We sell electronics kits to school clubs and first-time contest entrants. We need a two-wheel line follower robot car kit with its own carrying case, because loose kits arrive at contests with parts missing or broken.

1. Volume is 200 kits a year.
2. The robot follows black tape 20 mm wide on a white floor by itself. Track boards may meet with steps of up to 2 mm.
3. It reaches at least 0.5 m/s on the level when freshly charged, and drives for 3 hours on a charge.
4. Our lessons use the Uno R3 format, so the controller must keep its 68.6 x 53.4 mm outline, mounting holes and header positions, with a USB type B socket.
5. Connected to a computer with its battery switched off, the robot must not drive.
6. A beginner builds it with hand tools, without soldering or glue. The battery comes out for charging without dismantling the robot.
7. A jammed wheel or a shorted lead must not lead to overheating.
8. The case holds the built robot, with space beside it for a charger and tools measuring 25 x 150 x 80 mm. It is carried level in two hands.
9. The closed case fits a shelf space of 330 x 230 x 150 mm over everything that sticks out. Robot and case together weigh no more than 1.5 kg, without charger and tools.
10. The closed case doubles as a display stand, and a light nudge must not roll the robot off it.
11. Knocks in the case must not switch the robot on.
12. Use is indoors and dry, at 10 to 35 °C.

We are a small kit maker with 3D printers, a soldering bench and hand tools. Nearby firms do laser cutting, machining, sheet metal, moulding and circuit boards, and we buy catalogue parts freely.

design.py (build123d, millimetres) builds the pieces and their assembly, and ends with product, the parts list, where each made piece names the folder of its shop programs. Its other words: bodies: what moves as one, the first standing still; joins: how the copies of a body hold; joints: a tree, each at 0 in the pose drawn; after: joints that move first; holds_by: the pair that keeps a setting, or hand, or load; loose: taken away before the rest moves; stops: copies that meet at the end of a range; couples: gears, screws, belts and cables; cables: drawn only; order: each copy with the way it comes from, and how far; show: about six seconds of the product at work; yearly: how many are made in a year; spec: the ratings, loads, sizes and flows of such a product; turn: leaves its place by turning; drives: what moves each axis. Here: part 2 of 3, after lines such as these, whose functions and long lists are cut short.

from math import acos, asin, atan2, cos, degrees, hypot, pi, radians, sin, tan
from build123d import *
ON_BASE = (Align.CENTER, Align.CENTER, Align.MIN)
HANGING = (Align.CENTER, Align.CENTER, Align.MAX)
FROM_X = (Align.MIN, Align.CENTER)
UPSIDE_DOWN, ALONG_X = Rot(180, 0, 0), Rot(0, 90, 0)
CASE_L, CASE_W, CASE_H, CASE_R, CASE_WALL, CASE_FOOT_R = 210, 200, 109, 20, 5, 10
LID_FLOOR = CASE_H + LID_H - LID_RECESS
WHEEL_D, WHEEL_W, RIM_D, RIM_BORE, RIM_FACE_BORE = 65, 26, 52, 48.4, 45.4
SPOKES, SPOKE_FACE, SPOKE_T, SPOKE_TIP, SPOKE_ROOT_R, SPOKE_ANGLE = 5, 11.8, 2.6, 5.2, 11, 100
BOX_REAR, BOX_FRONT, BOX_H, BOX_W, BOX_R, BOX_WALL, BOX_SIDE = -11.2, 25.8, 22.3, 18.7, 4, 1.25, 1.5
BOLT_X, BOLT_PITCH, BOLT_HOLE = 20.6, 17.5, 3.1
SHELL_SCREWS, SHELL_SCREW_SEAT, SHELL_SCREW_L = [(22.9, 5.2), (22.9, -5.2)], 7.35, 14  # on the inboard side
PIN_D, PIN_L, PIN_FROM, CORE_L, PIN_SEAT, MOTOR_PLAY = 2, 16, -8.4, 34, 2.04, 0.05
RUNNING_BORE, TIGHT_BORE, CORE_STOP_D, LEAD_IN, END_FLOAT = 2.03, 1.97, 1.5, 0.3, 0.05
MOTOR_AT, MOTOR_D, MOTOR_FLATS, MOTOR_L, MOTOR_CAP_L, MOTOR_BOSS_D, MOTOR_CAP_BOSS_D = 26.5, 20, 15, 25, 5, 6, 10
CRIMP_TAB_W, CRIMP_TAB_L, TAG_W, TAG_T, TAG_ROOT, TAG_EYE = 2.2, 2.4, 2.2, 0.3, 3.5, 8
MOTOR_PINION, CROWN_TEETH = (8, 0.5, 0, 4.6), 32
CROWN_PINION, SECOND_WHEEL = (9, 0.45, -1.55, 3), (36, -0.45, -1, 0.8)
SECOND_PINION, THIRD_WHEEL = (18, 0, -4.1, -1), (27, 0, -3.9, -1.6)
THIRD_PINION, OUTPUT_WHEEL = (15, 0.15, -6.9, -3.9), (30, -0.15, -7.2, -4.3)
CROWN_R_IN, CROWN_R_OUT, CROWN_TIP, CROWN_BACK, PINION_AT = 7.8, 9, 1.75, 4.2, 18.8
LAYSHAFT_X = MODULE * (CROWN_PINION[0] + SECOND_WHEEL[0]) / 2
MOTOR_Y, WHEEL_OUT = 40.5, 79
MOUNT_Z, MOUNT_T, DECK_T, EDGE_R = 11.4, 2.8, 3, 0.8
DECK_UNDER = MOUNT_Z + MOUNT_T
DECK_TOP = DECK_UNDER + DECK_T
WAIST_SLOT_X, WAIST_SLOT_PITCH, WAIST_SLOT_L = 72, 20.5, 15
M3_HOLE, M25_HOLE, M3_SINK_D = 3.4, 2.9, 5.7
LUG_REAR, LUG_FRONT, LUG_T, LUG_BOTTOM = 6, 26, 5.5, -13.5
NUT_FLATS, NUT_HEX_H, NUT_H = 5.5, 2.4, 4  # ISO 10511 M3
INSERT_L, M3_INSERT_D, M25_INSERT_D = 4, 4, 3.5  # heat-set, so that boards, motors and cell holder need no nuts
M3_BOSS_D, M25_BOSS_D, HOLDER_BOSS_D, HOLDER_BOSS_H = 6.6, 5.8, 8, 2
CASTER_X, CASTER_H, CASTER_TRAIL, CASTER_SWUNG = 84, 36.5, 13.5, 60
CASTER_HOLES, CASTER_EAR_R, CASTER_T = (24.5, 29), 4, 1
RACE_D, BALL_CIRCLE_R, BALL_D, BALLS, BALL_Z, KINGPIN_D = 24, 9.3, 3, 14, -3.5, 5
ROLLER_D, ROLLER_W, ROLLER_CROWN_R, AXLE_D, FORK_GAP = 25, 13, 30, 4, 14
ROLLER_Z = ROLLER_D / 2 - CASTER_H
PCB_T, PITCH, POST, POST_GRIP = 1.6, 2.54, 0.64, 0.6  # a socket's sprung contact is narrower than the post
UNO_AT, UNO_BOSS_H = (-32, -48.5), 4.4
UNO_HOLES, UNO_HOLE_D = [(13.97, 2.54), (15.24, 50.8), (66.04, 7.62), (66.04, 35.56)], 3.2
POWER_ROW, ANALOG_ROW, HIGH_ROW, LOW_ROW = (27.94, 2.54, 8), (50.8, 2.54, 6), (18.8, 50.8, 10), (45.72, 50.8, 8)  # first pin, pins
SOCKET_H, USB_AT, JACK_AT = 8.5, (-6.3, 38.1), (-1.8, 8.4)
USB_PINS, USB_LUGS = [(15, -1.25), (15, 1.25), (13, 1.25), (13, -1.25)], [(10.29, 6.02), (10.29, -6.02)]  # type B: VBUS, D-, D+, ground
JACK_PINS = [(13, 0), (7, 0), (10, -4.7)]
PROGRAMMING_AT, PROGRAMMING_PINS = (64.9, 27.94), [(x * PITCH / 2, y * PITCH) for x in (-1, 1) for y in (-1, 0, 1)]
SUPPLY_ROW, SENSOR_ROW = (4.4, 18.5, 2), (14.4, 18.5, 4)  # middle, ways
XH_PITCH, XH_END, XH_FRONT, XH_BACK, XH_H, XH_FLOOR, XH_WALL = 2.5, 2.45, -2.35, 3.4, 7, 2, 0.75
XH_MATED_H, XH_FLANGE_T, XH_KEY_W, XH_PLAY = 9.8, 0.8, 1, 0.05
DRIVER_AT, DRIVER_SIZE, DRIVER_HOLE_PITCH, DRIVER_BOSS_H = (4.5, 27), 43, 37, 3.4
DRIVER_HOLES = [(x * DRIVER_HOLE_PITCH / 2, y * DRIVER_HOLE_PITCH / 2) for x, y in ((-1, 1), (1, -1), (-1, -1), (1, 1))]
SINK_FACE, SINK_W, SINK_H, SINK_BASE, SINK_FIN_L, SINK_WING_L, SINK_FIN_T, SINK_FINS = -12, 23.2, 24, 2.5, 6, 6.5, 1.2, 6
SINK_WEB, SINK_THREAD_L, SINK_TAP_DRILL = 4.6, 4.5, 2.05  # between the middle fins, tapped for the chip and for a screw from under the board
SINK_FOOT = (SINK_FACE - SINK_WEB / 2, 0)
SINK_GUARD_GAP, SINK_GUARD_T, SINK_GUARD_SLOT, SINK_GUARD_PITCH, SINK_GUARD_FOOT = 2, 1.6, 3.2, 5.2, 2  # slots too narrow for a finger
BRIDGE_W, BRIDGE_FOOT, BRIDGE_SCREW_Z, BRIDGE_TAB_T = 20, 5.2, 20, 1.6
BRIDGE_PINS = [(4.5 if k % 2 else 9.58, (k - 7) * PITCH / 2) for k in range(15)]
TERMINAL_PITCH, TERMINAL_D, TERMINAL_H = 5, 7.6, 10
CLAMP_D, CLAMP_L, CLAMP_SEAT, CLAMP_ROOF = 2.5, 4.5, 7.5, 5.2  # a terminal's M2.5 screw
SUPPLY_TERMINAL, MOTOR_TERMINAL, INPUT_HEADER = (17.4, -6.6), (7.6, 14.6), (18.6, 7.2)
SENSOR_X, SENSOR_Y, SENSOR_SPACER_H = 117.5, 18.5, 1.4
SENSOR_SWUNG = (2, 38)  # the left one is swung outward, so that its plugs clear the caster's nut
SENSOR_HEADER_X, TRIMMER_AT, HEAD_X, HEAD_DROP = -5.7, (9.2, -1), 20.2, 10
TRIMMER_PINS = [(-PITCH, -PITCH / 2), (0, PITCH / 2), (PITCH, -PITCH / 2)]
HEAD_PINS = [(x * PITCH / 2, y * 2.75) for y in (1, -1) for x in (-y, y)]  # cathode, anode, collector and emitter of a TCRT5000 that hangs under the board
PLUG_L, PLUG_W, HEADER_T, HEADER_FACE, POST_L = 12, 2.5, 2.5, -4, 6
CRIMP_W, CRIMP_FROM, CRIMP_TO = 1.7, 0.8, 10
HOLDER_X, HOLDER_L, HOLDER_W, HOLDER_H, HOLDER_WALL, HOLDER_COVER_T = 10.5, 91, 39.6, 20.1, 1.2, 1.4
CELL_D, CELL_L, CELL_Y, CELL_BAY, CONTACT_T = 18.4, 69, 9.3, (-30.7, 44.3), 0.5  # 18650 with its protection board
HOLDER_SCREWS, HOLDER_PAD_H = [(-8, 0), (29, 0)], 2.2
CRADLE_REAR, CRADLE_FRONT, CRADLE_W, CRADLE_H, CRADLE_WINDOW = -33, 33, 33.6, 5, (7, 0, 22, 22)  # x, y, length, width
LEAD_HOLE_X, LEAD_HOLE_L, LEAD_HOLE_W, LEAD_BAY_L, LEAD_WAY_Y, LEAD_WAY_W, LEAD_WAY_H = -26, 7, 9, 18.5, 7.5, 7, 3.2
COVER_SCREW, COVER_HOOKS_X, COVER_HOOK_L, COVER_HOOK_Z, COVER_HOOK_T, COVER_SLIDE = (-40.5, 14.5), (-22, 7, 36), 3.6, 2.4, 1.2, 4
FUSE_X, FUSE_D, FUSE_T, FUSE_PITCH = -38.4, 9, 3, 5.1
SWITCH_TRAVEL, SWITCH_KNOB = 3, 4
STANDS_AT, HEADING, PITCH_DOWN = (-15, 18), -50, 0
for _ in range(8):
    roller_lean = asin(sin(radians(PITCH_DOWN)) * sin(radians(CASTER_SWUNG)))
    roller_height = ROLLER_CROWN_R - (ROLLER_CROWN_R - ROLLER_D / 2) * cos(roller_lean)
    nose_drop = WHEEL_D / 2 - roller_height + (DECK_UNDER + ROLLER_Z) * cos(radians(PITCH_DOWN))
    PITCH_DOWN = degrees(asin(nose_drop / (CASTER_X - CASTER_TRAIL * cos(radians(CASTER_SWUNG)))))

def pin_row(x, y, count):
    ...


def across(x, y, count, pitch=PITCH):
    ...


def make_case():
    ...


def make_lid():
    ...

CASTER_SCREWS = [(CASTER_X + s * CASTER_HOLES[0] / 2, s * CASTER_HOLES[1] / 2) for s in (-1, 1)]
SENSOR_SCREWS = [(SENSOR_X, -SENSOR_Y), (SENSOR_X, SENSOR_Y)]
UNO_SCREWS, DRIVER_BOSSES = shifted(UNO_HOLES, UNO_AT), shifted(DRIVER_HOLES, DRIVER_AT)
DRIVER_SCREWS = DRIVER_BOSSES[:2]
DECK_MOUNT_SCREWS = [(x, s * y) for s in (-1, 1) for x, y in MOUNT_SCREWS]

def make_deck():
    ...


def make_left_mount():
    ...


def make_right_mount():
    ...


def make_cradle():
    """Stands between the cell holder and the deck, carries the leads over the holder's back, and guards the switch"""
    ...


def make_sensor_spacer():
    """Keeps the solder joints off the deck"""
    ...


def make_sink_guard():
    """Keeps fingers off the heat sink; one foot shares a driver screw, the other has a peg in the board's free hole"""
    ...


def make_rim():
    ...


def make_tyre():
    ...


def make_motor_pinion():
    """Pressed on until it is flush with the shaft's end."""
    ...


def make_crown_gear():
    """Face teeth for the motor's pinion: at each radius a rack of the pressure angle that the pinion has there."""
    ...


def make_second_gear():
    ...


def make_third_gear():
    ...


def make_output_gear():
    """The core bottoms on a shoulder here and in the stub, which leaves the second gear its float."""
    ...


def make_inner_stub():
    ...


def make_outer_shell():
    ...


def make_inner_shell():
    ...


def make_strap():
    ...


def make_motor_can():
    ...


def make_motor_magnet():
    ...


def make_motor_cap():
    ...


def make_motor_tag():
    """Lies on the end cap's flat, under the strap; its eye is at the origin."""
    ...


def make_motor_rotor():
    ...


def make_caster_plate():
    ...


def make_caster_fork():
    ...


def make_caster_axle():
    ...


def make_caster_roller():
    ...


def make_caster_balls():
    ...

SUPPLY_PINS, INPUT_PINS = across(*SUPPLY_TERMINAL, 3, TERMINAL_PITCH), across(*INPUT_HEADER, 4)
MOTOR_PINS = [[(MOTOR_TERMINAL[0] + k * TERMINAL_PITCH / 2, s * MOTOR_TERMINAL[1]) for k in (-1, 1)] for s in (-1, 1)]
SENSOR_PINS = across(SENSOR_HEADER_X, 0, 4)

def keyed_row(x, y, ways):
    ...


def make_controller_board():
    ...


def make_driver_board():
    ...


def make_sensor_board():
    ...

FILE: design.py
def sink_outline():
    """Six fins behind the base, the outer two running on forward beside the chip."""
    pitch, points = (SINK_W - SINK_FIN_T) / (SINK_FINS - 1), []
    for k in range(SINK_FINS):
        y = SINK_W / 2 - k * pitch
        before, after = (SINK_WEB if gap == SINK_FINS / 2 else SINK_BASE for gap in (k, k + 1))
        points += [(-before, y), (-SINK_BASE - SINK_FIN_L, y), (-SINK_BASE - SINK_FIN_L, y - SINK_FIN_T), (-after, y - SINK_FIN_T)]
    wing = [(SINK_WING_L, SINK_W / 2), (SINK_WING_L, SINK_W / 2 - SINK_FIN_T), (0, SINK_W / 2 - SINK_FIN_T)]
    return points[1:-1] + [(x, -y) for x, y in wing] + wing[::-1]


def make_heat_sink():
    with BuildPart() as sink:
        with BuildSketch():
            Polygon(*sink_outline(), align=None)
        extrude(amount=SINK_H, dir=(0, 0, 1))
        with Locations(Plane.YZ * Pos(0, BRIDGE_SCREW_Z)):
            Hole(1.5)
        with Locations((-SINK_WEB / 2, 0)):
            Cylinder(1.25, SINK_THREAD_L, align=ON_BASE, mode=Mode.SUBTRACT)
            Cylinder(SINK_TAP_DRILL / 2, SINK_THREAD_L + 1.5, align=ON_BASE, mode=Mode.SUBTRACT)
    return sink.part


# ======== Bought: connectors and leaded parts; each stands on z = 0, its leads down through the board
def add_leads(places, d, top=0):
    with Locations(*[(x, y, top) for x, y in places]):
        Cylinder(d / 2, top + PCB_T + 1.2, align=HANGING)


def make_socket_strip(count):
    """Female header, 2.54 pitch."""
    with BuildPart() as strip:
        with Locations((-1, 0)):
            Box((count - 1) * PITCH + 2, 2.5, SOCKET_H, align=(Align.MIN, Align.CENTER, Align.MIN))
        with Locations(*[(x, y, SOCKET_H) for x, y in pin_row(0, 0, count)]):
            Box(POST_GRIP, POST_GRIP, 6.5, align=HANGING, mode=Mode.SUBTRACT)
        add_leads(pin_row(0, 0, count), 0.8)
    return strip.part


def make_usb_socket():
    """USB type B receptacle, its mouth at x = 0."""
    with BuildPart() as usb:
        Box(16.2, 12, 10.9, align=(Align.MIN, Align.CENTER, Align.MIN))
        fillet(usb.edges().filter_by(Axis.X).group_by(Axis.Z)[-1], 0.6)
        with BuildSketch(Plane.YZ) as mouth:
            with Locations((0, 5.6)):
                Rectangle(8.45, 7.8)
                chamfer(mouth.vertices().group_by(Axis.Y)[-1], 1.5)
                Rectangle(5.6, 3.2, mode=Mode.SUBTRACT)
        extrude(amount=9, mode=Mode.SUBTRACT)
        # The shell's seam round its folded back, and a sprung tongue in each side
        with BuildSketch(Plane.YZ.offset(15.4)):
            with Locations((0, 5.45)):
                Rectangle(13, 12)
                RectangleRounded(11.6, 10.5, 0.4, mode=Mode.SUBTRACT)
        extrude(amount=0.3, mode=Mode.SUBTRACT)
        for side in (Plane.XZ.offset(5.7), Plane.XZ.offset(-6)):
            with BuildSketch(side):
                with Locations((6, 5.6)):
                    RectangleRounded(8, 3.6, 0.8)
                with Locations((6.5, 5.6)):
                    RectangleRounded(8, 2.6, 0.4, mode=Mode.SUBTRACT)
                with Locations((13.4, 3), (13.4, 8)):
                    Circle(0.7)
            extrude(amount=0.3, mode=Mode.SUBTRACT)
        add_leads(USB_PINS, 0.8)
        add_leads(USB_LUGS, 2, top=1)
    return usb.part


def make_power_jack():
    """Barrel jack for a 5.5 x 2.1 plug, its mouth at x = 0."""
    with BuildPart() as jack:
        Box(13.8, 8, 10.4, align=(Align.MIN, Align.CENTER, Align.MIN))
        fillet(jack.edges().filter_by(Axis.X).group_by(Axis.Z)[-1], 3.9)
        Box(3.5, 9, 11, align=(Align.MIN, Align.CENTER, Align.MIN))
        with BuildSketch(Plane.YZ):
            with Locations((0, 6.4)):
                Circle(3.15)
                Circle(1, mode=Mode.SUBTRACT)
        extrude(amount=9.5, mode=Mode.SUBTRACT)
        with Locations(JACK_PINS[2]):
            Box(3, 1.6, 4, align=ON_BASE)
        # The centre pin's rivet and its tag on the back
        with BuildSketch(Plane.YZ.offset(13.8)):
            with Locations((0, 6.4)):
                Circle(1.9)
                Rectangle(2.6, 6.4, align=(Align.CENTER, Align.MAX))
                Circle(0.7, mode=Mode.SUBTRACT)
        extrude(amount=0.4)
        add_leads(JACK_PINS, 1.4)
    return jack.part


def make_bridge_chip():
    """L298N in its Multiwatt 15 package; the back of its tab is at x = 0."""
    with BuildPart() as chip:
        with Locations((BRIDGE_TAB_T, 0, BRIDGE_FOOT)):
            Box(3.2, BRIDGE_W, 10.7, align=(Align.MIN, Align.CENTER, Align.MIN))
        for x, y in BRIDGE_PINS:
            with Locations((BRIDGE_TAB_T + 1, y, BRIDGE_FOOT)):
                Box(x - 0.55 - BRIDGE_TAB_T, 0.9, 0.6, align=(Align.MIN, Align.CENTER, Align.MIN))
        add_leads(BRIDGE_PINS, 0.8, top=BRIDGE_FOOT)
    return chip.part


def make_bridge_tab():
    with BuildPart() as tab:
        with BuildSketch(Plane.YZ) as face:
            with Locations((0, BRIDGE_FOOT)):
                Rectangle(BRIDGE_W, BRIDGE_SCREW_Z + 2.8 - BRIDGE_FOOT, align=(Align.CENTER, Align.MIN))
            chamfer(face.vertices().group_by(Axis.Y)[-1], 2)
            with Locations((0, BRIDGE_SCREW_Z)):
                Circle(1.9, mode=Mode.SUBTRACT)
        extrude(amount=BRIDGE_TAB_T)
    return tab.part


def make_terminal(ways):
    """Screw terminal, 5 mm pitch; wires enter from +x."""
    with BuildPart() as block:
        with BuildSketch(Plane.XZ):
            half = TERMINAL_D / 2
            Polygon((-half, 0), (half, 0), (half, 6.5), (half - 1.4, TERMINAL_H), (1 - half, TERMINAL_H), (-half, 7.5), align=None)
        extrude(amount=ways * TERMINAL_PITCH / 2, both=True)
        with Locations(*across(0, 0, ways, TERMINAL_PITCH)):
            with Locations((0, 0, TERMINAL_H)):
                CounterBoreHole(CLAMP_D / 2, 1.8, TERMINAL_H - CLAMP_SEAT, depth=TERMINAL_H - CLAMP_ROOF)
            with Locations((TERMINAL_D / 2, 0, CLAMP_ROOF)):
                Box(11, 3, 3.6, align=HANGING, mode=Mode.SUBTRACT)
        with Locations(*[at + (TERMINAL_H,) for at in across(0, 0, ways - 1, TERMINAL_PITCH)]):
            Box(TERMINAL_D, 0.4, 0.5, align=HANGING, mode=Mode.SUBTRACT)
        add_leads(across(0, 0, ways, TERMINAL_PITCH), 1.1)
    return block.part


def make_terminal_screw():
    with BuildPart() as screw:
        Cylinder(1.7, 1.8, align=ON_BASE)
        Cylinder(CLAMP_D / 2, CLAMP_L, align=HANGING)
        with Locations((0, 0, 1.8)):
            Box(4, 0.6, 1.4, mode=Mode.SUBTRACT)
    return screw.part


def make_programming_header():
    """Male header 2x3, drawn in one with its posts."""
    with BuildPart() as header:
        Box(2 * PITCH, 3 * PITCH, HEADER_T, align=ON_BASE)
        with Locations(*PROGRAMMING_PINS):
            Box(POST, POST, HEADER_T + POST_L, align=ON_BASE)
        add_leads(PROGRAMMING_PINS, 0.8)
    return header.part


def make_input_header():
    with BuildPart() as header:
        Box(HEADER_T, 4 * PITCH, HEADER_T, align=ON_BASE)
        with Locations(*across(0, 0, 4)):
            Box(POST, POST, HEADER_T, align=ON_BASE, mode=Mode.SUBTRACT)
    return header.part


def make_input_pin():
    with BuildPart() as pin:
        Box(POST, POST, HEADER_T + POST_L, align=ON_BASE)
        add_leads([(0, 0)], 0.8)
    return pin.part


def make_angle_header():
    with BuildPart() as header:
        with Locations(Pos(HEADER_FACE, 0, HEADER_T / 2) * ALONG_X):
            add(make_input_header())
    return header.part


def make_angle_pin():
    with BuildPart() as pin:
        with Locations((0.45, 0, HEADER_T / 2)):
            Box(0.45 - HEADER_FACE + POST_L, POST, POST, align=(Align.MAX, Align.CENTER, Align.CENTER))
        add_leads([(0, 0)], 0.8, top=HEADER_T / 2)
    return pin.part


def make_trimmer():
    with BuildPart() as trimmer:
        Box(6.6, 7, 4.8, align=ON_BASE)
        with GridLocations(6.6, 2.6, 2, 2):
            Cylinder(0.4, 4.8, align=ON_BASE, mode=Mode.SUBTRACT)
        with GridLocations(2.6, 7, 2, 2):
            Cylinder(0.4, 4.8, align=ON_BASE, mode=Mode.SUBTRACT)
        with BuildSketch(Plane.XY.offset(4.8)):
            Circle(1.9)
            Circle(1.6, mode=Mode.SUBTRACT)
            Rectangle(2.6, 0.6)
            Rectangle(0.6, 2.6)
        extrude(amount=-0.7, mode=Mode.SUBTRACT)
        add_leads(TRIMMER_PINS, 0.6)
    return trimmer.part


def make_optical_head():
    """TCRT5000: emitter and phototransistor, with a wall between them, on its clip, a single block; the emitter's end is bevelled."""
    with BuildPart() as head:
        with Locations((0, 0, 3.5)):
            Box(5.8, 10.2, HEAD_DROP - 5.3, align=ON_BASE)
            chamfer(head.edges().filter_by(Axis.Z).group_by(Axis.Y)[0], 1.2)
            Box(5.8, 1.2, HEAD_DROP - 3.5, align=ON_BASE)
        Box(5.4, 2.6, 3.5, align=ON_BASE)
        with Locations(*[(0, y, HEAD_DROP - 1.8) for _, y in HEAD_PINS[::2]]):
            Sphere(1.5)
        add_leads(HEAD_PINS, 0.6, top=3.5)
    return head.part


def make_plug_housing():
    """One-way crimp housing for 0.64 mm square posts; it stands on z = 0."""
    with BuildPart() as housing:
        Box(PLUG_W, PLUG_W, PLUG_L, align=ON_BASE)
        Box(1, 1, CRIMP_FROM, align=ON_BASE, mode=Mode.SUBTRACT)
        with Locations((0, 0, CRIMP_FROM)):
            Box(CRIMP_W, CRIMP_W, PLUG_L, align=ON_BASE, mode=Mode.SUBTRACT)
    return housing.part


def make_plug_contact(male):
    with BuildPart() as contact:
        with Locations((0, 0, CRIMP_FROM)):
            Box(CRIMP_W, CRIMP_W, CRIMP_TO - CRIMP_FROM, align=ON_BASE)
            if male:
                Box(POST, POST, CRIMP_FROM + POST_L, align=HANGING)
            else:
                Box(POST_GRIP, POST_GRIP, POST_L, align=ON_BASE, mode=Mode.SUBTRACT)
    return contact.part


def keyed_section(ways, inset):
    """The outline of a JST XH socket, drawn in by inset."""
    with BuildSketch() as section:
        with Locations((0, (XH_FRONT + XH_BACK) / 2)):
            Rectangle((ways - 1) * XH_PITCH + 2 * (XH_END - inset), XH_BACK - XH_FRONT - 2 * inset)
    return section.sketch


def add_keys(ways, width, mode):
    """The plug's two ribs, or their slots in the socket's front wall."""
    with Locations((0, XH_FRONT, XH_FLOOR)):
        with GridLocations((ways - 1) * XH_PITCH, 0, 2, 1):
            Box(width, XH_WALL + 2 * XH_PLAY, XH_H - XH_FLOOR, align=(Align.CENTER, Align.MIN, Align.MIN), mode=mode)


def make_keyed_socket(ways):
    with BuildPart() as socket:
        extrude(keyed_section(ways, 0), amount=XH_H)
        extrude(Pos(0, 0, XH_FLOOR) * keyed_section(ways, XH_WALL), amount=XH_H, mode=Mode.SUBTRACT)
        chamfer(socket.faces().sort_by(Axis.Z)[-1].inner_wires()[0].edges(), LEAD_IN)
        add_keys(ways, XH_KEY_W + 2 * XH_PLAY, Mode.SUBTRACT)
        with Locations(*keyed_row(0, 0, ways)):
            Box(POST, POST, XH_FLOOR, align=ON_BASE, mode=Mode.SUBTRACT)
    return socket.part


def make_keyed_pin():
    with BuildPart() as pin:
        Box(POST, POST, XH_H - 0.5, align=ON_BASE)
        add_leads([(0, 0)], 0.8)
    return pin.part


def make_keyed_plug(ways):
    """Drawn as it sits in its socket; the flange is its grip."""
    with BuildPart() as plug:
        extrude(Pos(0, 0, XH_FLOOR) * keyed_section(ways, XH_WALL + XH_PLAY), amount=XH_MATED_H - XH_FLOOR)
        extrude(Pos(0, 0, XH_MATED_H) * keyed_section(ways, XH_PLAY), amount=-XH_FLANGE_T)
        add_keys(ways, XH_KEY_W, Mode.ADD)
        with Locations(*[(x, y, XH_FLOOR) for x, y in keyed_row(0, 0, ways)]):
            Box(1, 1, CRIMP_FROM, align=ON_BASE, mode=Mode.SUBTRACT)
            with Locations((0, 0, CRIMP_FROM)):
                Box(CRIMP_W, CRIMP_W, XH_MATED_H, align=ON_BASE, mode=Mode.SUBTRACT)
    return plug.part


def make_keyed_contact():
    with BuildPart() as contact:
        with Locations((0, 0, XH_FLOOR + CRIMP_FROM)):
            Box(CRIMP_W, CRIMP_W, XH_MATED_H - XH_FLOOR - 2 * CRIMP_FROM, align=ON_BASE)
            Box(POST_GRIP, POST_GRIP, XH_H - XH_FLOOR - CRIMP_FROM, align=ON_BASE, mode=Mode.SUBTRACT)
    return contact.part


def make_fuse():
    """Resettable fuse; the long lead is soldered to the cells' plus contact, the cropped one to the switch's lead."""
    with BuildPart() as fuse:
        with BuildSketch(Plane.XZ):
            Circle(FUSE_D / 2)
        extrude(amount=FUSE_T / 2, both=True)
        fillet(fuse.edges().filter_by(GeomType.CIRCLE), 1)
        for z, cropped in ((-FUSE_PITCH / 2, 0), (FUSE_PITCH / 2, 2)):
            with Locations(Plane.YZ * Pos(0, z)):
                Cylinder(0.3, CELL_BAY[0] - FUSE_X - cropped, align=ON_BASE)
        with Locations((CELL_BAY[0] - FUSE_X, 0, 0.3 - FUSE_PITCH / 2)):
            Box(0.6, 0.7, 5, align=(Align.MAX, Align.CENTER, Align.MAX))
    return fuse.part


# ======== Bought: switched holder for two 18650 cells; z down from its back
CELL_Z, SWITCH_Z, LEAD_HOLE = -HOLDER_WALL - CELL_D / 2 - 0.05, -12, (LEAD_HOLE_X - HOLDER_X, 0)
CONTACT_SPRING_L = CELL_BAY[1] - CELL_BAY[0] - 2 * CONTACT_T - CELL_L


def make_holder_box():
    with BuildPart() as box:
        with BuildSketch():
            RectangleRounded(HOLDER_L, HOLDER_W, 1.5)
        extrude(amount=-HOLDER_H)
        with BuildSketch(Plane.XY.offset(-HOLDER_WALL)):
            with Locations((CELL_BAY[0], 0)):
                Rectangle(CELL_BAY[1] - CELL_BAY[0], HOLDER_W - 2 * HOLDER_WALL, align=FROM_X)
            with Locations((HOLDER_WALL - HOLDER_L / 2, 0)):
                Rectangle(CELL_BAY[0] + HOLDER_L / 2 - 2 * HOLDER_WALL, HOLDER_W - 2 * HOLDER_WALL, align=FROM_X)
        extrude(amount=-HOLDER_H, mode=Mode.SUBTRACT)
        with Locations((-HOLDER_L / 2, 0, SWITCH_Z)):
            Box(4, SWITCH_KNOB + SWITCH_TRAVEL, SWITCH_KNOB + 0.2, mode=Mode.SUBTRACT)
        with Locations(LEAD_HOLE):
            Box(LEAD_HOLE_L, LEAD_HOLE_W, HOLDER_WALL, align=HANGING, mode=Mode.SUBTRACT)
        with Locations(*[(CELL_BAY[0], y, CELL_Z + 1.5) for y in (-CELL_Y, CELL_Y)]):
            Box(HOLDER_WALL, 3, HOLDER_H, align=(Align.MAX, Align.CENTER, Align.MAX), mode=Mode.SUBTRACT)
        # The fixing screws are sunk in pads between the cells
        with Locations(*[Pos(x - HOLDER_X, y, -HOLDER_PAD_H) * UPSIDE_DOWN for x, y in HOLDER_SCREWS]):
            Cylinder(M3_BOSS_D / 2, HOLDER_PAD_H, align=HANGING)
            CounterSinkHole(M3_HOLE / 2, M3_SINK_D / 2, counter_sink_angle=90)
        # The cover's six hooks enter notches in the side walls and slide forward over a lip; its screw only locks the slide
        with Locations(*[at + (-HOLDER_H,) for x in COVER_HOOKS_X for at in across(x, 0, 2, HOLDER_W)]):
            with Locations((-COVER_SLIDE, 0)):
                Box(COVER_SLIDE, 2 * HOLDER_WALL, COVER_HOOK_Z, align=ON_BASE, mode=Mode.SUBTRACT)
            with Locations((-COVER_SLIDE / 2, 0, COVER_HOOK_Z)):
                Box(2 * COVER_SLIDE, 2 * HOLDER_WALL, COVER_HOOK_T + 0.2, align=ON_BASE, mode=Mode.SUBTRACT)
        with Locations((*COVER_SCREW, -HOLDER_H)):
            Cylinder(M3_BOSS_D / 2, HOLDER_H, align=ON_BASE)
            Cylinder(M25_INSERT_D / 2, INSERT_L + 1.5, align=ON_BASE, mode=Mode.SUBTRACT)
    return box.part


def make_holder_cover():
    with BuildPart() as cover:
        with BuildSketch():
            RectangleRounded(HOLDER_L, HOLDER_W, 1.5)
            with Locations(COVER_SCREW):
                Circle(M25_HOLE / 2, mode=Mode.SUBTRACT)
        extrude(amount=-HOLDER_COVER_T)
        with BuildSketch(Plane.YZ):
            post, tip, top = HOLDER_W / 2 - HOLDER_WALL - 0.1, HOLDER_W / 2 - 0.1, COVER_HOOK_Z + COVER_HOOK_T
            Polygon((post - 1.6, 0), (post, 0), (post, COVER_HOOK_Z), (tip, COVER_HOOK_Z), (tip, top), (post - 1.6, top), align=None)
            mirror(about=Plane.YZ)
        hooks = extrude(amount=COVER_HOOK_L / 2, both=True, mode=Mode.PRIVATE)
        with Locations(*[(x, 0) for x in COVER_HOOKS_X]):
            add(hooks)
    return cover.part


def make_contact(width):
    with BuildPart() as contact:
        Box(CONTACT_T, width, 12)
    return contact.part


def make_contact_spring():
    with BuildPart() as spring:
        Cone(2, 4.5, CONTACT_SPRING_L, align=ON_BASE)
        with Locations((0, 0, 0.7)):
            Cone(1.6, 3.8, CONTACT_SPRING_L - 0.7, align=ON_BASE, mode=Mode.SUBTRACT)
    return spring.part


def make_switch_body():
    with BuildPart() as switch:
        Box(6, 12, 6, align=(Align.MIN, Align.CENTER, Align.CENTER))
        Box(2.1, SWITCH_KNOB + SWITCH_TRAVEL + 2, SWITCH_KNOB + 0.2, align=(Align.MIN, Align.CENTER, Align.CENTER), mode=Mode.SUBTRACT)
        with Locations(*across(6, 0, 2, 4)):
            Box(2.5, 1.4, 0.4, align=(Align.MIN, Align.CENTER, Align.CENTER))
    return switch.part


def make_switch_slider():
    with BuildPart() as slider:
        Box(2, SWITCH_KNOB + 2, SWITCH_KNOB, align=(Align.MIN, Align.CENTER, Align.CENTER))
        Box(HOLDER_WALL + 2.5, SWITCH_KNOB - 0.2, SWITCH_KNOB, align=(Align.MAX, Align.CENTER, Align.CENTER))
    return slider.part


def make_cell():
    with BuildPart() as cell:
        Cylinder(CELL_D / 2, CELL_L - 1.2, align=ON_BASE)
        chamfer(cell.edges().filter_by(GeomType.CIRCLE), 0.4)
        Cylinder(3.3, CELL_L, align=ON_BASE)
    return cell.part


# ======== Bought: fasteners
def add_cross_recess(d, top):
    with Locations((0, 0, top)):
        Box(d, d / 4, d * 0.45, align=HANGING, mode=Mode.SUBTRACT)
        Box(d / 4, d, d * 0.45, align=HANGING, mode=Mode.SUBTRACT)


def make_pan_screw(d, length, head_d, head_h):
    with BuildPart() as screw:
        Cylinder(head_d / 2, head_h, align=ON_BASE)
        fillet(screw.edges().sort_by(Axis.Z)[-1], head_h * 0.58)
        Cylinder(d / 2, length, align=HANGING)
        chamfer(screw.edges().sort_by(Axis.Z)[0], d * 0.12)
        add_cross_recess(d, head_h)
    return screw.part


def make_sunk_screw(length):
    """ISO 7046 M3"""
    with BuildPart() as screw:
        with BuildSketch(Plane.XZ):
            Polygon((0, 0), (0, -length), (1.15, -length), (1.5, 0.35 - length), (1.5, -1.35), (2.75, -0.1), (2.75, 0), align=None)
        revolve(axis=Axis.Z)
        add_cross_recess(3, 0)
    return screw.part


def make_lock_nut():
    with BuildPart() as nut:
        with BuildSketch():
            RegularPolygon(NUT_FLATS / 2, 6, major_radius=False)
        extrude(amount=NUT_HEX_H)
        with Locations((0, 0, NUT_HEX_H)):
            Cone(2.6, 2.2, NUT_H - NUT_HEX_H, align=ON_BASE)
        Hole(1.5)
    return nut.part


def make_insert(d, outside):
    with BuildPart() as insert:
        Cylinder(outside / 2, INSERT_L, align=HANGING)
        Hole(d / 2)
    return insert.part


def make_dowel(length):
    with BuildPart() as dowel:
        Cylinder(PIN_D / 2, length, align=ON_BASE)
        chamfer(dowel.edges().filter_by(GeomType.CIRCLE), 0.2)
    return dowel.part


# ======== Places
ROBOT = Pos(*STANDS_AT, LID_FLOOR + WHEEL_D / 2) * Rot(0, 0, HEADING) * Rot(0, PITCH_DOWN, 0)
GEARBOXES = [ROBOT * Pos(0, side * MOTOR_Y) * Rot(side * 90, 0, 0) for side in (-1, 1)]  # right, left
MOTORS = [box * Pos(MOTOR_AT, 0) * Rot(0, -90, 0) * Rot(0, 0, 90) for box in GEARBOXES]
CASTER = ROBOT * Pos(CASTER_X, 0, DECK_UNDER)
FORK = CASTER * Rot(0, 0, CASTER_SWUNG)
ROLLER = FORK * Pos(-CASTER_TRAIL, 0, ROLLER_Z) * Rot(90, 0, 0)
UNO, DRIVER = ROBOT * Pos(*UNO_AT, DECK_TOP + UNO_BOSS_H), ROBOT * Pos(*DRIVER_AT, DECK_TOP + DRIVER_BOSS_H)
SENSORS = [ROBOT * Pos(*at, DECK_UNDER - SENSOR_SPACER_H - PCB_T) * Rot(0, 0, swung) for at, swung in zip(SENSOR_SCREWS, SENSOR_SWUNG)]
HOLDER_TOP = DECK_UNDER - CRADLE_H
HOLDER = ROBOT * Pos(HOLDER_X, 0, HOLDER_TOP)
COVER, FUSE = HOLDER * Pos(0, 0, -HOLDER_H), HOLDER * Pos(FUSE_X, -CELL_Y, CELL_Z + FUSE_PITCH / 2)
CELLS = [HOLDER * Pos(sum(CELL_BAY) / 2, s * CELL_Y, CELL_Z) * Rot(0, s * 90, 0) * Pos(0, 0, (CONTACT_SPRING_L - CELL_L) / 2) for s in (-1, 1)]
SWITCH = HOLDER * Pos(HOLDER_WALL - HOLDER_L / 2, 0, SWITCH_Z)
UNO_TOP, DRIVER_TOP, SENSOR_TOPS = UNO * Pos(0, 0, PCB_T), DRIVER * Pos(0, 0, PCB_T), [s * Pos(0, 0, PCB_T) for s in SENSORS]
SINK = DRIVER_TOP * Pos(SINK_FACE, 0)
SUPPLY_BLOCK = DRIVER_TOP * Pos(*SUPPLY_TERMINAL)
MOTOR_BLOCKS = [DRIVER_TOP * Pos(MOTOR_TERMINAL[0], side * MOTOR_TERMINAL[1]) * Rot(0, 0, side * 90) for side in (-1, 1)]
# Plugs: A0, A1 and D5 to D2 on the controller; IN1 to IN4 on the driver; VCC, GND and DO on each sensor
UNO_PLUGS = [UNO_TOP * Pos(*at, SOCKET_H) for at in pin_row(*ANALOG_ROW)[:2] + pin_row(*LOW_ROW)[2:6]]
DRIVER_PLUGS = [DRIVER_TOP * Pos(*at, HEADER_T) for at in INPUT_PINS]
SENSOR_PLUGS = [sensor * Pos(x + HEADER_FACE, y, -HEADER_T / 2) * Rot(0, -90, 0) for sensor in SENSORS for x, y in SENSOR_PINS[:3]]
# Keyed ways under the controller, from the rear: the cells' plus and minus, then ground and 5 V for each sensor
SUPPLY_KEYED, SENSOR_KEYED = (UNO * Pos(x, y) * UPSIDE_DOWN for x, y, _ in (SUPPLY_ROW, SENSOR_ROW))
KEYED_WAYS = [UNO * Pos(*at) * UPSIDE_DOWN for at in keyed_row(*SUPPLY_ROW) + keyed_row(*SENSOR_ROW)]
TAGS = [box * Pos(MOTOR_AT + MOTOR_L - MOTOR_CAP_L / 2, 0, MOTOR_FLATS / 2) * Rot(0, 0, turn) * Pos(0, TAG_EYE) for box in GEARBOXES for turn in (0, 180)]


def in_mesh(angle, gear, mate, toward):
    """The angle of the mate, which lies at the angle toward from the gear."""
    return toward + 180 + 180 / mate[0] - (angle - toward) * gear[0] / mate[0]


OUTPUT_TURN = -SPOKE_ANGLE
THIRD_TURN = in_mesh(OUTPUT_TURN, OUTPUT_WHEEL, THIRD_PINION, 0)
SECOND_TURN = in_mesh(THIRD_TURN, THIRD_WHEEL, SECOND_PINION, 180)
CROWN_TURN = in_mesh(SECOND_TURN, SECOND_WHEEL, CROWN_PINION, 0)
PINION_TURN = -(CROWN_TURN + 180 / CROWN_TEETH) * CROWN_TEETH / MOTOR_PINION[0]
OUTPUTS = [box * Rot(0, 0, OUTPUT_TURN) for box in GEARBOXES]
WHEELS = [shaft * Pos(0, 0, MOTOR_Y + WHEEL_W / 2 - WHEEL_OUT) * UPSIDE_DOWN for shaft in OUTPUTS]


def copies(piece, places):
    return [place * piece for place in places]


def on_deck(points, z):
    return [ROBOT * Pos(x, y, z) for x, y in points]


def from_below(points, z):
    return [place * UPSIDE_DOWN for place in on_deck(points, z)]


if __name__ == "__main__":
    bolts = [box * Pos(x, y) for box in GEARBOXES for x, y in across(BOLT_X, 0, 2, BOLT_PITCH)]
    assembly = Compound(children=[
        Location() * make_case(),  # Case-1
        Pos(0, 0, CASE_H) * make_lid(),  # Lid-1
        ROBOT * Pos(0, 0, DECK_UNDER) * make_deck(),  # Deck-1
        ROBOT * make_right_mount(),  # Right mount-1
        ROBOT * make_left_mount(),  # Left mount-1
        *copies(make_rim(), WHEELS),  # Rim
        *copies(make_tyre(), WHEELS),  # Tyre
        *copies(make_outer_shell(), [box * UPSIDE_DOWN for box in GEARBOXES]),  # Outer shell
        *copies(make_inner_shell(), GEARBOXES),  # Inner shell
        *copies(make_output_gear(), OUTPUTS),  # Output gear
        *copies(make_inner_stub(), OUTPUTS),  # Inner stub
        *copies(make_dowel(CORE_L), [shaft * Pos(0, 0, -CORE_L / 2) for shaft in OUTPUTS]),  # Shaft core
        *copies(make_dowel(PIN_L), [box * Pos(LAYSHAFT_X, 0, PIN_FROM) for box in GEARBOXES]),  # Layshaft
        *copies(make_third_gear(), [box * Pos(LAYSHAFT_X, 0) * Rot(0, 0, THIRD_TURN) for box in GEARBOXES]),  # Third gear
        *copies(make_second_gear(), [box * Rot(0, 0, SECOND_TURN) for box in GEARBOXES]),  # Second gear
        *copies(make_crown_gear(), [box * Pos(LAYSHAFT_X, 0) * Rot(0, 0, CROWN_TURN) for box in GEARBOXES]),  # Crown gear
        *copies(make_motor_pinion(), [box * Pos(PINION_AT, 0) * Rot(PINION_TURN, 0, 0) * ALONG_X for box in GEARBOXES]),  # Motor pinion
        *copies(make_motor_can(), MOTORS),  # Motor can
        *copies(make_motor_magnet(), [motor * Rot(0, 0, a) for motor in MOTORS for a in (0, 180)]),  # Motor magnet
        *copies(make_motor_cap(), MOTORS),  # Motor cap
        *copies(make_motor_tag(), TAGS),  # Motor tag
        *copies(make_motor_rotor(), MOTORS),  # Motor rotor
        *copies(make_strap(), GEARBOXES),  # Strap
        *copies(make_pan_screw(2, SHELL_SCREW_L, 3.8, 1.6), [box * Pos(x, y, SHELL_SCREW_SEAT) for box in GEARBOXES for x, y in SHELL_SCREWS]),  # Shell screw
        *copies(make_pan_screw(3, 25, 5.6, 2.4), [bolt * Pos(0, 0, -BOX_W / 2) * UPSIDE_DOWN for bolt in bolts]),  # Motor bolt
        *copies(insert := make_insert(3, M3_INSERT_D), [bolt * Pos(0, 0, BOX_W / 2 + LUG_T) for bolt in bolts]),  # Motor insert
        *copies(make_sunk_screw(8), on_deck(DECK_MOUNT_SCREWS, DECK_TOP)),  # Mount screw
        *copies(insert, on_deck(DECK_MOUNT_SCREWS, DECK_UNDER)),  # Mount insert
        CASTER * make_caster_plate(),  # Caster plate-1
        FORK * make_caster_fork(),  # Caster fork-1
        FORK * Pos(0, 0, BALL_Z) * make_caster_balls(),  # Caster balls-1
        ROLLER * make_caster_axle(),  # Caster axle-1
        ROLLER * make_caster_roller(),  # Caster roller-1
        *copies(make_pan_screw(3, 10, 5.6, 2.4), on_deck(CASTER_SCREWS, DECK_TOP)),  # Caster screw
        *copies(nut := make_lock_nut(), from_below(CASTER_SCREWS, DECK_UNDER - CASTER_T)),  # Caster nut
        UNO * make_controller_board(),  # Controller board-1
        UNO_TOP * Pos(*USB_AT) * make_usb_socket(),  # USB socket-1
        UNO_TOP * Pos(*JACK_AT) * make_power_jack(),  # Power jack-1
        UNO_TOP * Pos(*ANALOG_ROW[:2]) * make_socket_strip(ANALOG_ROW[2]),  # Six-way strip-1
        *copies(make_socket_strip(POWER_ROW[2]), [UNO_TOP * Pos(*row[:2]) for row in (POWER_ROW, LOW_ROW)]),  # Eight-way strip
        UNO_TOP * Pos(*HIGH_ROW[:2]) * make_socket_strip(HIGH_ROW[2]),  # Ten-way strip-1
        UNO_TOP * Pos(*PROGRAMMING_AT) * make_programming_header(),  # Programming header-1
        *copies(make_pan_screw(2.5, 8, 5, 2.1), [UNO_TOP * Pos(*at) for at in UNO_HOLES]),  # Controller screw
        *copies(make_insert(2.5, M25_INSERT_D), [*from_below(UNO_SCREWS, DECK_UNDER), COVER * Pos(*COVER_SCREW) * UPSIDE_DOWN]),  # Small insert
        DRIVER * make_driver_board(),  # Driver board-1
        SINK * make_heat_sink(),  # Heat sink-1
        SINK * make_bridge_chip(),  # Bridge chip-1
        SINK * make_bridge_tab(),  # Bridge tab-1
        SINK * Pos(BRIDGE_TAB_T, 0, BRIDGE_SCREW_Z) * ALONG_X * make_pan_screw(3, 6, 5.6, 2.4),  # Tab screw-1
        DRIVER * Pos(*SINK_FOOT) * UPSIDE_DOWN * make_pan_screw(2.5, 5, 5, 2.1),  # Sink screw-1
        SUPPLY_BLOCK * make_terminal(3),  # Supply terminal-1
        *copies(make_terminal(2), MOTOR_BLOCKS),  # Motor terminal
        *copies(make_terminal_screw(), [DRIVER_TOP * Pos(*at, CLAMP_SEAT) for at in SUPPLY_PINS + MOTOR_PINS[0] + MOTOR_PINS[1]]),  # Terminal screw
        DRIVER_TOP * Pos(*INPUT_HEADER) * make_input_header(),  # Input header-1
        *copies(make_input_pin(), [DRIVER_TOP * Pos(*at) for at in INPUT_PINS]),  # Input pin
        DRIVER_TOP * Pos(*DRIVER_HOLES[1]) * make_pan_screw(3, 8, 5.6, 2.4),  # Driver screw-1
        SINK * make_sink_guard(),  # Sink guard-1
        DRIVER_TOP * Pos(*DRIVER_HOLES[0], SINK_GUARD_FOOT) * make_pan_screw(3, 10, 5.6, 2.4),  # Guard screw-1
        *copies(insert, from_below(DRIVER_SCREWS + HOLDER_SCREWS, DECK_UNDER)),  # Insert
        *copies(make_sensor_board(), SENSORS),  # Sensor board
        *copies(make_trimmer(), [top * Pos(*TRIMMER_AT) for top in SENSOR_TOPS]),  # Trimmer
        *copies(make_optical_head(), [sensor * Pos(HEAD_X, 0) * UPSIDE_DOWN for sensor in SENSORS]),  # Optical head
        *copies(make_angle_header(), [sensor * Pos(SENSOR_HEADER_X, 0) * UPSIDE_DOWN for sensor in SENSORS]),  # Sensor header
        *copies(make_angle_pin(), [sensor * Pos(*at) * UPSIDE_DOWN for sensor in SENSORS for at in SENSOR_PINS]),  # Sensor pin
        *copies(make_sensor_spacer(), SENSOR_TOPS),  # Sensor spacer
        *copies(sunk := make_sunk_screw(12), on_deck(SENSOR_SCREWS, DECK_TOP)),  # Sensor screw
        *copies(nut, [sensor * UPSIDE_DOWN * Rot(0, 0, 30) for sensor in SENSORS]),  # Sensor nut
        *copies(make_plug_housing(), UNO_PLUGS + DRIVER_PLUGS + SENSOR_PLUGS),  # Plug housing
        *copies(make_plug_contact(male=True), UNO_PLUGS),  # Male contact
        *copies(make_plug_contact(male=False), DRIVER_PLUGS + SENSOR_PLUGS),  # Female contact
        SUPPLY_KEYED * make_keyed_socket(SUPPLY_ROW[2]),  # Supply socket-1
        SENSOR_KEYED * make_keyed_socket(SENSOR_ROW[2]),  # Sensor socket-1
        *copies(make_keyed_pin(), KEYED_WAYS),  # Supply pin
        SUPPLY_KEYED * make_keyed_plug(SUPPLY_ROW[2]),  # Supply plug-1
        SENSOR_KEYED * make_keyed_plug(SENSOR_ROW[2]),  # Sensor plug-1
        *copies(make_keyed_contact(), KEYED_WAYS),  # Supply contact
        ROBOT * Pos(0, 0, HOLDER_TOP) * make_cradle(),  # Cradle-1
        *copies(sunk, from_below(HOLDER_SCREWS, HOLDER_TOP - HOLDER_PAD_H)),  # Holder screw
        HOLDER * make_holder_box(),  # Holder box-1
        COVER * make_holder_cover(),  # Holder cover-1
        COVER * Pos(*COVER_SCREW, -HOLDER_COVER_T) * UPSIDE_DOWN * make_pan_screw(2.5, 5, 5, 2.1),  # Cover screw-1
        FUSE * make_fuse(),  # Fuse-1
        *copies(make_contact(12), [HOLDER * Pos(CELL_BAY[0] + CONTACT_T / 2, s * CELL_Y, CELL_Z) for s in (-1, 1)]),  # End contact
        HOLDER * Pos(CELL_BAY[1] - CONTACT_T / 2, 0, CELL_Z) * make_contact(12 + 2 * CELL_Y),  # Link contact-1
        *copies(make_contact_spring(), [cell * UPSIDE_DOWN for cell in CELLS]),  # Contact spring
        SWITCH * make_switch_body(),  # Switch body-1
        SWITCH * Pos(0.05, -SWITCH_TRAVEL / 2) * make_switch_slider(),  # Switch slider-1
        *copies(make_cell(), CELLS),  # Cell
    ])


def made(folder, material, finish, **words):
    return {"folder": folder, "material": material, "finish": finish, **words}


def bought(name, finish, material, grams, **words):
    return {"bought": name, "finish": finish, "material": material, "grams": grams, **words}


def sunk_screw(length, grams):
    thread = {"male": True, "d": 3, "pitch": 0.5, "from": [0, 0, -1.4], "to": [0, 0, -length]}
    return bought(f"ISO 7046 countersunk screw M3x{length}", "brass", "cold-heading steel C10C", grams, threads=[thread])


def clamp_threads(ways, z_from, z_to, male=False):
    return [{"male": male, "d": CLAMP_D, "pitch": 0.45, "from": [x, y, z_from], "to": [x, y, z_to]} for x, y in across(0, 0, ways, TERMINAL_PITCH)]


def each(name, count):
    return [f"{name}-{k + 1}" for k in range(count)]


def point(place, *at):
    return list((place * Pos(*at)).position)


def way(place, *direction):
    return list((place * Pos(*direction)).position - place.position)


def hinge(name, on, moves, place, **words):
    return {"name": name, "type": "hinge", "on": on, "moves": moves, "at": point(place, 0, 0, 0), "axis": way(place, 0, 0, 1), **words}


def put(names, place=None, *direction, travel=30):
    """A step of the assembly; the copies come from that direction of the place."""
    return {"put": [names] if isinstance(names, str) else names, **({"from": way(place, *direction), "travel": travel} if place else {})}


CASE_BLUE, YELLOW, WHITE, BLACK, BLUE = "#5aa3bd plastic", "#f2d200 plastic", "#f4eee6 plastic", "black plastic", "#1f56b8 plastic"
MOTOR = "TT gearmotor, size 130 DC motor with 1:48 gearbox, 3 to 9 V, 200 rpm at 6 V, 0.2 A, 1.2 A stalled"
WHEEL = "wheel 65 x 26 with rubber tyre, for the 5.4 mm TT shaft"
CASTOR = "swivel castor, 25 mm nylon roller, ball race, plate 32 x 37"

CELL_HOLDER = "covered battery holder for two 18650 cells in series, with slide switch 3 A"
BRIDGE = "L298N dual H-bridge, Multiwatt 15, 46 V 2 A"
PIN_HEADER, ANGLE_HEADER = "pin header 1x4, 2.54 mm", "pin header 1x4, 2.54 mm, right angle"
JUMPER_PLUG, TERMINAL = "jumper wire plug, one way, 2.54 mm", "screw terminal block, 5 mm pitch, 10 A"
KEYED_PLUG, KEYED_SOCKET = (f"JST XH keyed connector, 2.5 mm, 3 A, {half}" for half in ("crimp plug", "board header"))
SIDES = ("right", "left")
SHELL_NAMES = ("Outer shell", "Inner shell", "Layshaft", "Motor can", "Motor cap", "Strap")
WHEEL_PARTS = ("Rim", "Tyre")
GEAR_BODIES = {"wheel": (*WHEEL_PARTS, "Output gear", "Inner stub", "Shaft core"), "third gear": ("Third gear",), "second gear": ("Second gear",),
    "crown gear": ("Crown gear",), "rotor": ("Motor rotor", "Motor pinion")}
UNO_PARTS = ["USB socket-1", "Power jack-1", "Six-way strip-1", *each("Eight-way strip", 2), "Ten-way strip-1", "Programming header-1"]
DRIVER_PARTS = ["Supply terminal-1", *each("Motor terminal", 2), *each("Input pin", 4)]
SENSOR_PARTS = ("Trimmer", "Optical head")
SENSOR_POSTS = [each("Sensor pin", 8)[:4], each("Sensor pin", 8)[4:]]
HOLDER_PARTS = ["Holder box-1", *each("End contact", 2), "Link contact-1", *each("Contact spring", 2), "Switch body-1"]
PLUGS = [list(plug) for plug in zip(each("Plug housing", 16), each("Male contact", 6) + each("Female contact", 10))]
PLUGGED_TO = ["Six-way strip-1"] * 2 + ["Eight-way strip-2"] * 4 + each("Input pin", 4) + SENSOR_POSTS[0][:3] + SENSOR_POSTS[1][:3]


def pair(name, k):
    return [f"{name}-{2 * k - 1}", f"{name}-{2 * k}"]


KEYED_SOCKETS, KEYED_PLUGS = ([[f"Supply {housing}-1", *each(contact, 6)[:2]], [f"Sensor {housing}-1", *each(contact, 6)[2:]]]
                              for housing, contact in (("socket", "Supply pin"), ("plug", "Supply contact")))


def gearmotor_steps(k):
    """The gearmotor comes complete."""
    parts = [f"{name}-{k}" for names in (SHELL_NAMES, *GEAR_BODIES.values()) for name in names if name not in WHEEL_PARTS]
    return {"group": f"{SIDES[k - 1]} gearmotor", "steps": [
        put([*parts, *pair("Motor magnet", k), *pair("Motor tag", k), *pair("Shell screw", k)])]}


def sensor_steps(k):
    """Once the leads are laid, their plugs go on in the hand; then the sensor is hung on its screw."""
    sensor = SENSORS[k - 1]
    return {"group": f"{SIDES[k - 1]} sensor", "steps": [
        put(f"Sensor board-{k}"),
        put(f"Trimmer-{k}", sensor, 0, 0, 1),
        put([f"Optical head-{k}", f"Sensor header-{k}", *SENSOR_POSTS[k - 1]], sensor, 0, 0, -1),
        *[put(plug, sensor, -1, 0, 0) for plug in PLUGS[7 + 3 * k:10 + 3 * k]]]}


WIRE_D, WRAP_R = 1.3, 3.8


def wire(colour, start, way_points, end):
    """start and end are places whose +z leads out of the terminal; the points between are the chassis' own."""
    spots = [start.position, *[(ROBOT * Pos(*p)).position for p in way_points], end.position]
    ways = [way(start, 0, 0, 1), *[list(((b - a).normalized() + (c - b).normalized()).normalized()) for a, b,
        c in zip(spots, spots[1:], spots[2:])], way(end, 0, 0, -1)]
    return {"d": WIRE_D, "finish": f"{colour} plastic", "through": [["chassis", list(spot), direction] for spot, direction in zip(spots, ways)]}


def leaving(place, x, y, z, heading):
    return place * Pos(x, y, z) * Rot(0, 0, heading) * ALONG_X


def out_of(plug):
    return plug * Pos(0, 0, CRIMP_TO)


def wrap(x, side, quarters):
    """Round the web between a waist slot and the deck's edge: quarter 0 is outside the edge, 1 above it, 2 in the slot."""
    return [(x + 0.6 * k, side * (WAIST_SLOT_PITCH + WRAP_R * (1 + cos(k * pi / 2))), DECK_UNDER + DECK_T / 2 + WRAP_R * sin(k * pi / 2)) for k in quarters]


def keyed_way(k):
    return KEYED_WAYS[k] * Pos(0, 0, XH_MATED_H - CRIMP_FROM)


def into_cradle(k):
    """From a keyed plug, in a loop of slack, over the holder's edge."""
    x = UNO_AT[0] + (keyed_row(*SUPPLY_ROW) + keyed_row(*SENSOR_ROW))[k][0]
    return [(x, y, z) for y, z in ((-29.8, 10), (-28.4, 7.6), (-25.8, 6.5), (-23.2, 7.2), (-21.3, 9), (-19, 10.6), (-16.5, 11))]


def to_sensor(k, y):
    """On from there into the right lead way, and along it."""
    x = into_cradle(k)[0][0]
    return [*into_cradle(k), (x + 0.4, y - 4.2, 11), (x + 2.2, y - 1.5, 11), (x + 5.2, y - 0.2, 11), (x + 9, y, 11), (10, y, 11), (34, y, 11)]


def supply_clamp(k):
    return SUPPLY_BLOCK * Pos(0, (k - 1) * TERMINAL_PITCH, 2.3) * ALONG_X


def clamp_of(side, k):
    return MOTOR_BLOCKS[side] * Pos(0, (k - 0.5) * TERMINAL_PITCH, 2.3) * ALONG_X


def tag_of(side, upper):
    return leaving(ROBOT, MOTOR_AT + MOTOR_L - MOTOR_CAP_L / 2, (2 * side - 1) * (MOTOR_Y - MOTOR_FLATS / 2 - 0.8), TAG_EYE * (1 if upper else -1), 0)


CELL_MINUS = leaving(HOLDER, CELL_BAY[0], CELL_Y, CELL_Z, 180)
ORANGE, BROWN, PURPLE, GREEN, LEMON, RED = "#f09038", "#6b4535", "#54308c", "#2f9868", "#e8d84a", "#b02820"
WIRES = [
    # Fuse to switch; from the switch and from the cells' minus to the controller's two-way plug
    wire(RED, leaving(FUSE, CELL_BAY[0] - FUSE_X - 2.4, 0, FUSE_PITCH / 2, 90), [(-23.4, -5, 2)], SWITCH * Pos(7.8, -2)),
    wire(RED, keyed_way(0), [*into_cradle(0), (-28.5, -6, 11), (-28, -2.4, 9.2), (-27.4, -0.2, 4.5)], SWITCH * Pos(6.8, 2)),
    wire("black", keyed_way(1), [*into_cradle(1), (-26.3, -6.5, 11), (-26, -2.8, 9.4), (-26.2, -0.2, 6.6), (-26.8, 3.6, 2.6), (-26.2, 6.8, 0.2), (-23.8, 8.8, -1)], CELL_MINUS),
    # And along the cradle, up through the deck and into the driver's screw terminal
    wire(RED, SWITCH * Pos(8.1, 2), [
        (-25.5, 1.9, 1), (-25, 1.8, 5.8), (-23.4, 2.6, 9.4), (-19.6, 4.6, 10.9), (-12, 6.4, 11), (8, 6.8, 11), (20, 9.8, 10.8), (25, 12, 10.6), (28.6, 13.4, 12),
        (30.6, 14.3, 15), (31.1, 14.9, 19), (30.1, 15.2, 22.4), (27, 15.4, 24.3)], supply_clamp(0)),
    wire("black", CELL_MINUS, [
        (-25.6, 8.2, -0.6), (-28, 4.6, 2.6), (-27.6, 2.8, 6.8), (-25.6, 3.8, 10.2), (-20.5, 6.6, 11), (-12, 8.4, 11), (8, 8.8, 11), (19.5, 11.8, 10.8),
        (25, 14.2, 10.6), (28.6, 15.8, 12), (30.6, 17.2, 15), (31.1, 18.7, 19), (30.1, 19.8, 22.4), (27, 20.3, 24.3)], supply_clamp(1)),
    # 5 V and ground from the four-way plug to the sensors, through the cradle and round the caster's race
    wire(RED, keyed_way(5), [*to_sensor(5, -9.8), (50, -8, 11.4), (68, -8.5, 10), (76, -12.4, 9.8), (87, -20.4, 11.2)], out_of(SENSOR_PLUGS[0])),
    wire("black", keyed_way(4), [*to_sensor(4, -8.3), (50, -6.5, 11.4), (68, -7, 10), (76, -11.6, 8.8), (87, -18.2, 11)], out_of(SENSOR_PLUGS[1])),
    wire(RED, keyed_way(3), [
        *to_sensor(3, -6.8), (50, -5, 12.4), (68, -8, 11.8), (76, -12.2, 11.6), (84, -15, 11.6), (93.8, -12.6, 11.2), (98.6, -5, 10.2), (101, 0.4, 10)], out_of(SENSOR_PLUGS[3])),
    wire("black", keyed_way(2), [
        *to_sensor(2, -5.3), (50, -3.5, 12.4), (68, -6.4, 11.8), (76, -11.2, 10.4), (84, -13.6, 10.4), (92.8, -11.4, 10), (97.4, -3.8, 10), (99.4, 2.2, 10)], out_of(SENSOR_PLUGS[4])),
    # Sensor outputs to A0 and A1, their slack wrapped round the waist
    wire(ORANGE, out_of(UNO_PLUGS[0]), [
        (19, -46, 45.5), (22, -45, 50), (27.5, -43.5, 51.5), (34, -41, 48.5), (40, -39.5, 41), (45.5, -38, 30), (52.5, -36.5, 18.4), (58.5, -33, 12.3),
        (65, -30.5, 10.6), (70, -29, 11.8), *wrap(72, -1, range(5)), (78, -26.5, 22.3), (84.5, -25.5, 25.5), (93.5, -24.8, 24.5), (101, -23.7, 20),
        (103.6, -23.8, 15.5), (103.5, -25.6, 11), (100, -27, 7.2), (93, -25.5, 6.5), (89, -21, 8), (91.5, -18, 9.9)], out_of(SENSOR_PLUGS[2])),
    wire(ORANGE, out_of(UNO_PLUGS[1]), [
        (21.5, -46, 45.5), (24.5, -45, 49.5), (29.5, -43, 51), (36, -40.5, 49.5), (42, -38.5, 42), (47.5, -36.5, 32), (53.5, -34.3, 20.2),
        (60, -31.6, 13.6), (67, -31, 11.3), (73.5, -29.8, 11.8), *wrap(75.8, -1, range(5)), (78.5, -23.5, 21.2), (83, -12.2, 21.2), (91.5, 0, 20.4),
        (100, 10.5, 19.8), (103.4, 15, 16), (104.2, 16.4, 11), (102, 14.5, 6.6), (98.6, 11, 6.2), (96.6, 7.8, 7.6),
        (97.8, 4.8, 9.6)], out_of(SENSOR_PLUGS[5])),
    # D5 to D2 to the driver's IN4 to IN1, their slack looped through the left waist slot
    wire(PURPLE, out_of(UNO_PLUGS[2]), [
        (19, 2, 46), (23, 3.5, 52.5), (30.5, 5.5, 58), (41.5, 9, 61.5), (50, 11.5, 58.5), (63, 16, 44), (71, 18.5, 31.5), (75.3, 20.2, 21.5),
        *wrap(74.8, 1, (2, 3, 4)), (72.5, 28.5, 24), (56, 32, 38), (43, 34.5, 44), (31, 37.5, 45), (23.5, 38, 40)], out_of(DRIVER_PLUGS[3])),
    wire(GREEN, out_of(UNO_PLUGS[3]), [
        (22, 2, 45.5), (26, 4, 50), (34.5, 6.5, 52.5), (44, 10, 51.5), (53, 13, 45), (62, 16.5, 33.5), (70, 19.6, 21.8), *wrap(71, 1, (2, 3, 4)),
        (68, 28.5, 22.5), (50, 31.5, 35), (38, 33.5, 41.5), (29, 35, 43), (23.5, 35.5, 39)], out_of(DRIVER_PLUGS[2])),
    wire(LEMON, out_of(UNO_PLUGS[4]), [
        (24.5, 2, 45), (28, 3.5, 48.5), (34.5, 6, 49.5), (43, 9.5, 46), (52, 13, 39), (61, 17, 28.5), (67.3, 20, 20.5), *wrap(67.8, 1, (2, 3, 4)),
        (65, 28.4, 21), (48, 30.5, 29), (35, 32, 38), (28, 33, 41.5), (23.5, 33, 38.5)], out_of(DRIVER_PLUGS[1])),
    wire(LEMON, out_of(UNO_PLUGS[5]), [
        (27, 2, 45), (30.5, 3.5, 48), (36.5, 6.5, 47.5), (45, 10, 41.5), (54, 14, 33), (63, 19, 22), *wrap(65, 1, (2, 3, 4)), (61.5, 28, 20),
        (46, 28.6, 25), (34, 29.5, 35), (27.5, 30, 40.5), (23, 30.5, 38)], out_of(DRIVER_PLUGS[0])),
    # Motor leads: the right pair from between the boards through the right waist slot, the left pair round the deck's shoulder
    wire(BROWN, clamp_of(0, 0), [
        (10.3, 8.2, 25), (14.5, 5.2, 26), (27, 6.3, 26.6), (38, 6.6, 23.5), (49, -1.3, 24), (58, -12, 22.5), (65.2, -20, 18.3), (66.3, -20.6, 13.5),
        (64.5, -25, 9.5), (57, -31.4, 8)], tag_of(0, True)),
    wire(BROWN, clamp_of(0, 1), [
        (15.3, 8.3, 25), (19.5, 6.6, 25.8), (28, 7.6, 25.6), (43, 4.7, 24.5), (56, -3, 26), (63, -10.5, 24), (67.6, -19.4, 19.3), (68.4, -20.6, 13.5),
        (66, -23.5, 3), (58, -30.4, -6.6)], tag_of(0, False)),
    wire(BROWN, clamp_of(1, 0), [(15.3, 45.8, 25), (19.5, 48.8, 26), (32, 49.5, 24), (47, 50, 19), (56, 45.5, 13), (59, 38, 9.6), (55.5, 32.8, 8.1)], tag_of(1, True)),
    wire(BROWN, clamp_of(1, 1), [(10.3, 46, 25), (15, 50.3, 25.4), (32, 51, 23), (48, 51.5, 16), (57.5, 48, 5), (60, 39, -4.5), (56, 32.8, -7.7)], tag_of(1, False)),
]

TRACK_R, SET_DOWN, LIFT = 220, -65, 16
TRACK = Pos(*STANDS_AT, LID_FLOOR) * Rot(0, 0, HEADING) * Pos(0, -TRACK_R)
TREAD_Y, ROLLER_TRACK_R = WHEEL_OUT - WHEEL_W / 2, hypot(TRACK_R, CASTER_X)


def driven(angle, seconds):
    """Driven so many degrees along the line: the outer wheel runs faster, and the caster trails."""
    turns = {"right wheel": angle * (TRACK_R - TREAD_Y) / (WHEEL_D / 2), "left wheel": -angle * (TRACK_R + TREAD_Y) / (WHEEL_D / 2),
        "roller": -angle * ROLLER_TRACK_R / (ROLLER_D / 2)}
    return {"move": {"run.turn": SET_DOWN - angle, "swivel": -CASTER_SWUNG - degrees(atan2(CASTER_X, TRACK_R)), **turns}, "seconds": seconds, "steady": True}


product = {
    "name": "Two-wheel line follower kit with carrying case",
    "yearly": 200,
    "pieces": {
        "Case": made("case", "PLA", CASE_BLUE),
        "Lid": made("lid", "PLA", CASE_BLUE),
        "Deck": made("deck", "PLA", WHITE),
        "Right mount": made("right_mount", "PETG", WHITE),
        "Left mount": made("left_mount", "PETG", WHITE),
        "Cradle": made("cradle", "PLA", WHITE),
        "Sensor spacer": made("sensor_spacer", "PLA", WHITE),
        "Sink guard": made("sink_guard", "PETG", WHITE),
        "Controller board": made("controller_board", "FR4", "#1a2458 plastic"),
        "Driver board": made("driver_board", "FR4", "#a82a22 plastic"),
        "Sensor board": made("sensor_board", "FR4", "#1d3566 plastic"),
        "Heat sink": made("heat_sink", "aluminium 6063-T6", "black anodised"),
        "Rim": bought(WHEEL, YELLOW, "ABS", 17),
        "Tyre": bought(WHEEL, "black rubber", "rubber NR", 18),
        "Outer shell": bought(MOTOR, YELLOW, "ABS", 3.5),
        "Inner shell": bought(MOTOR, YELLOW, "ABS", 3.5),
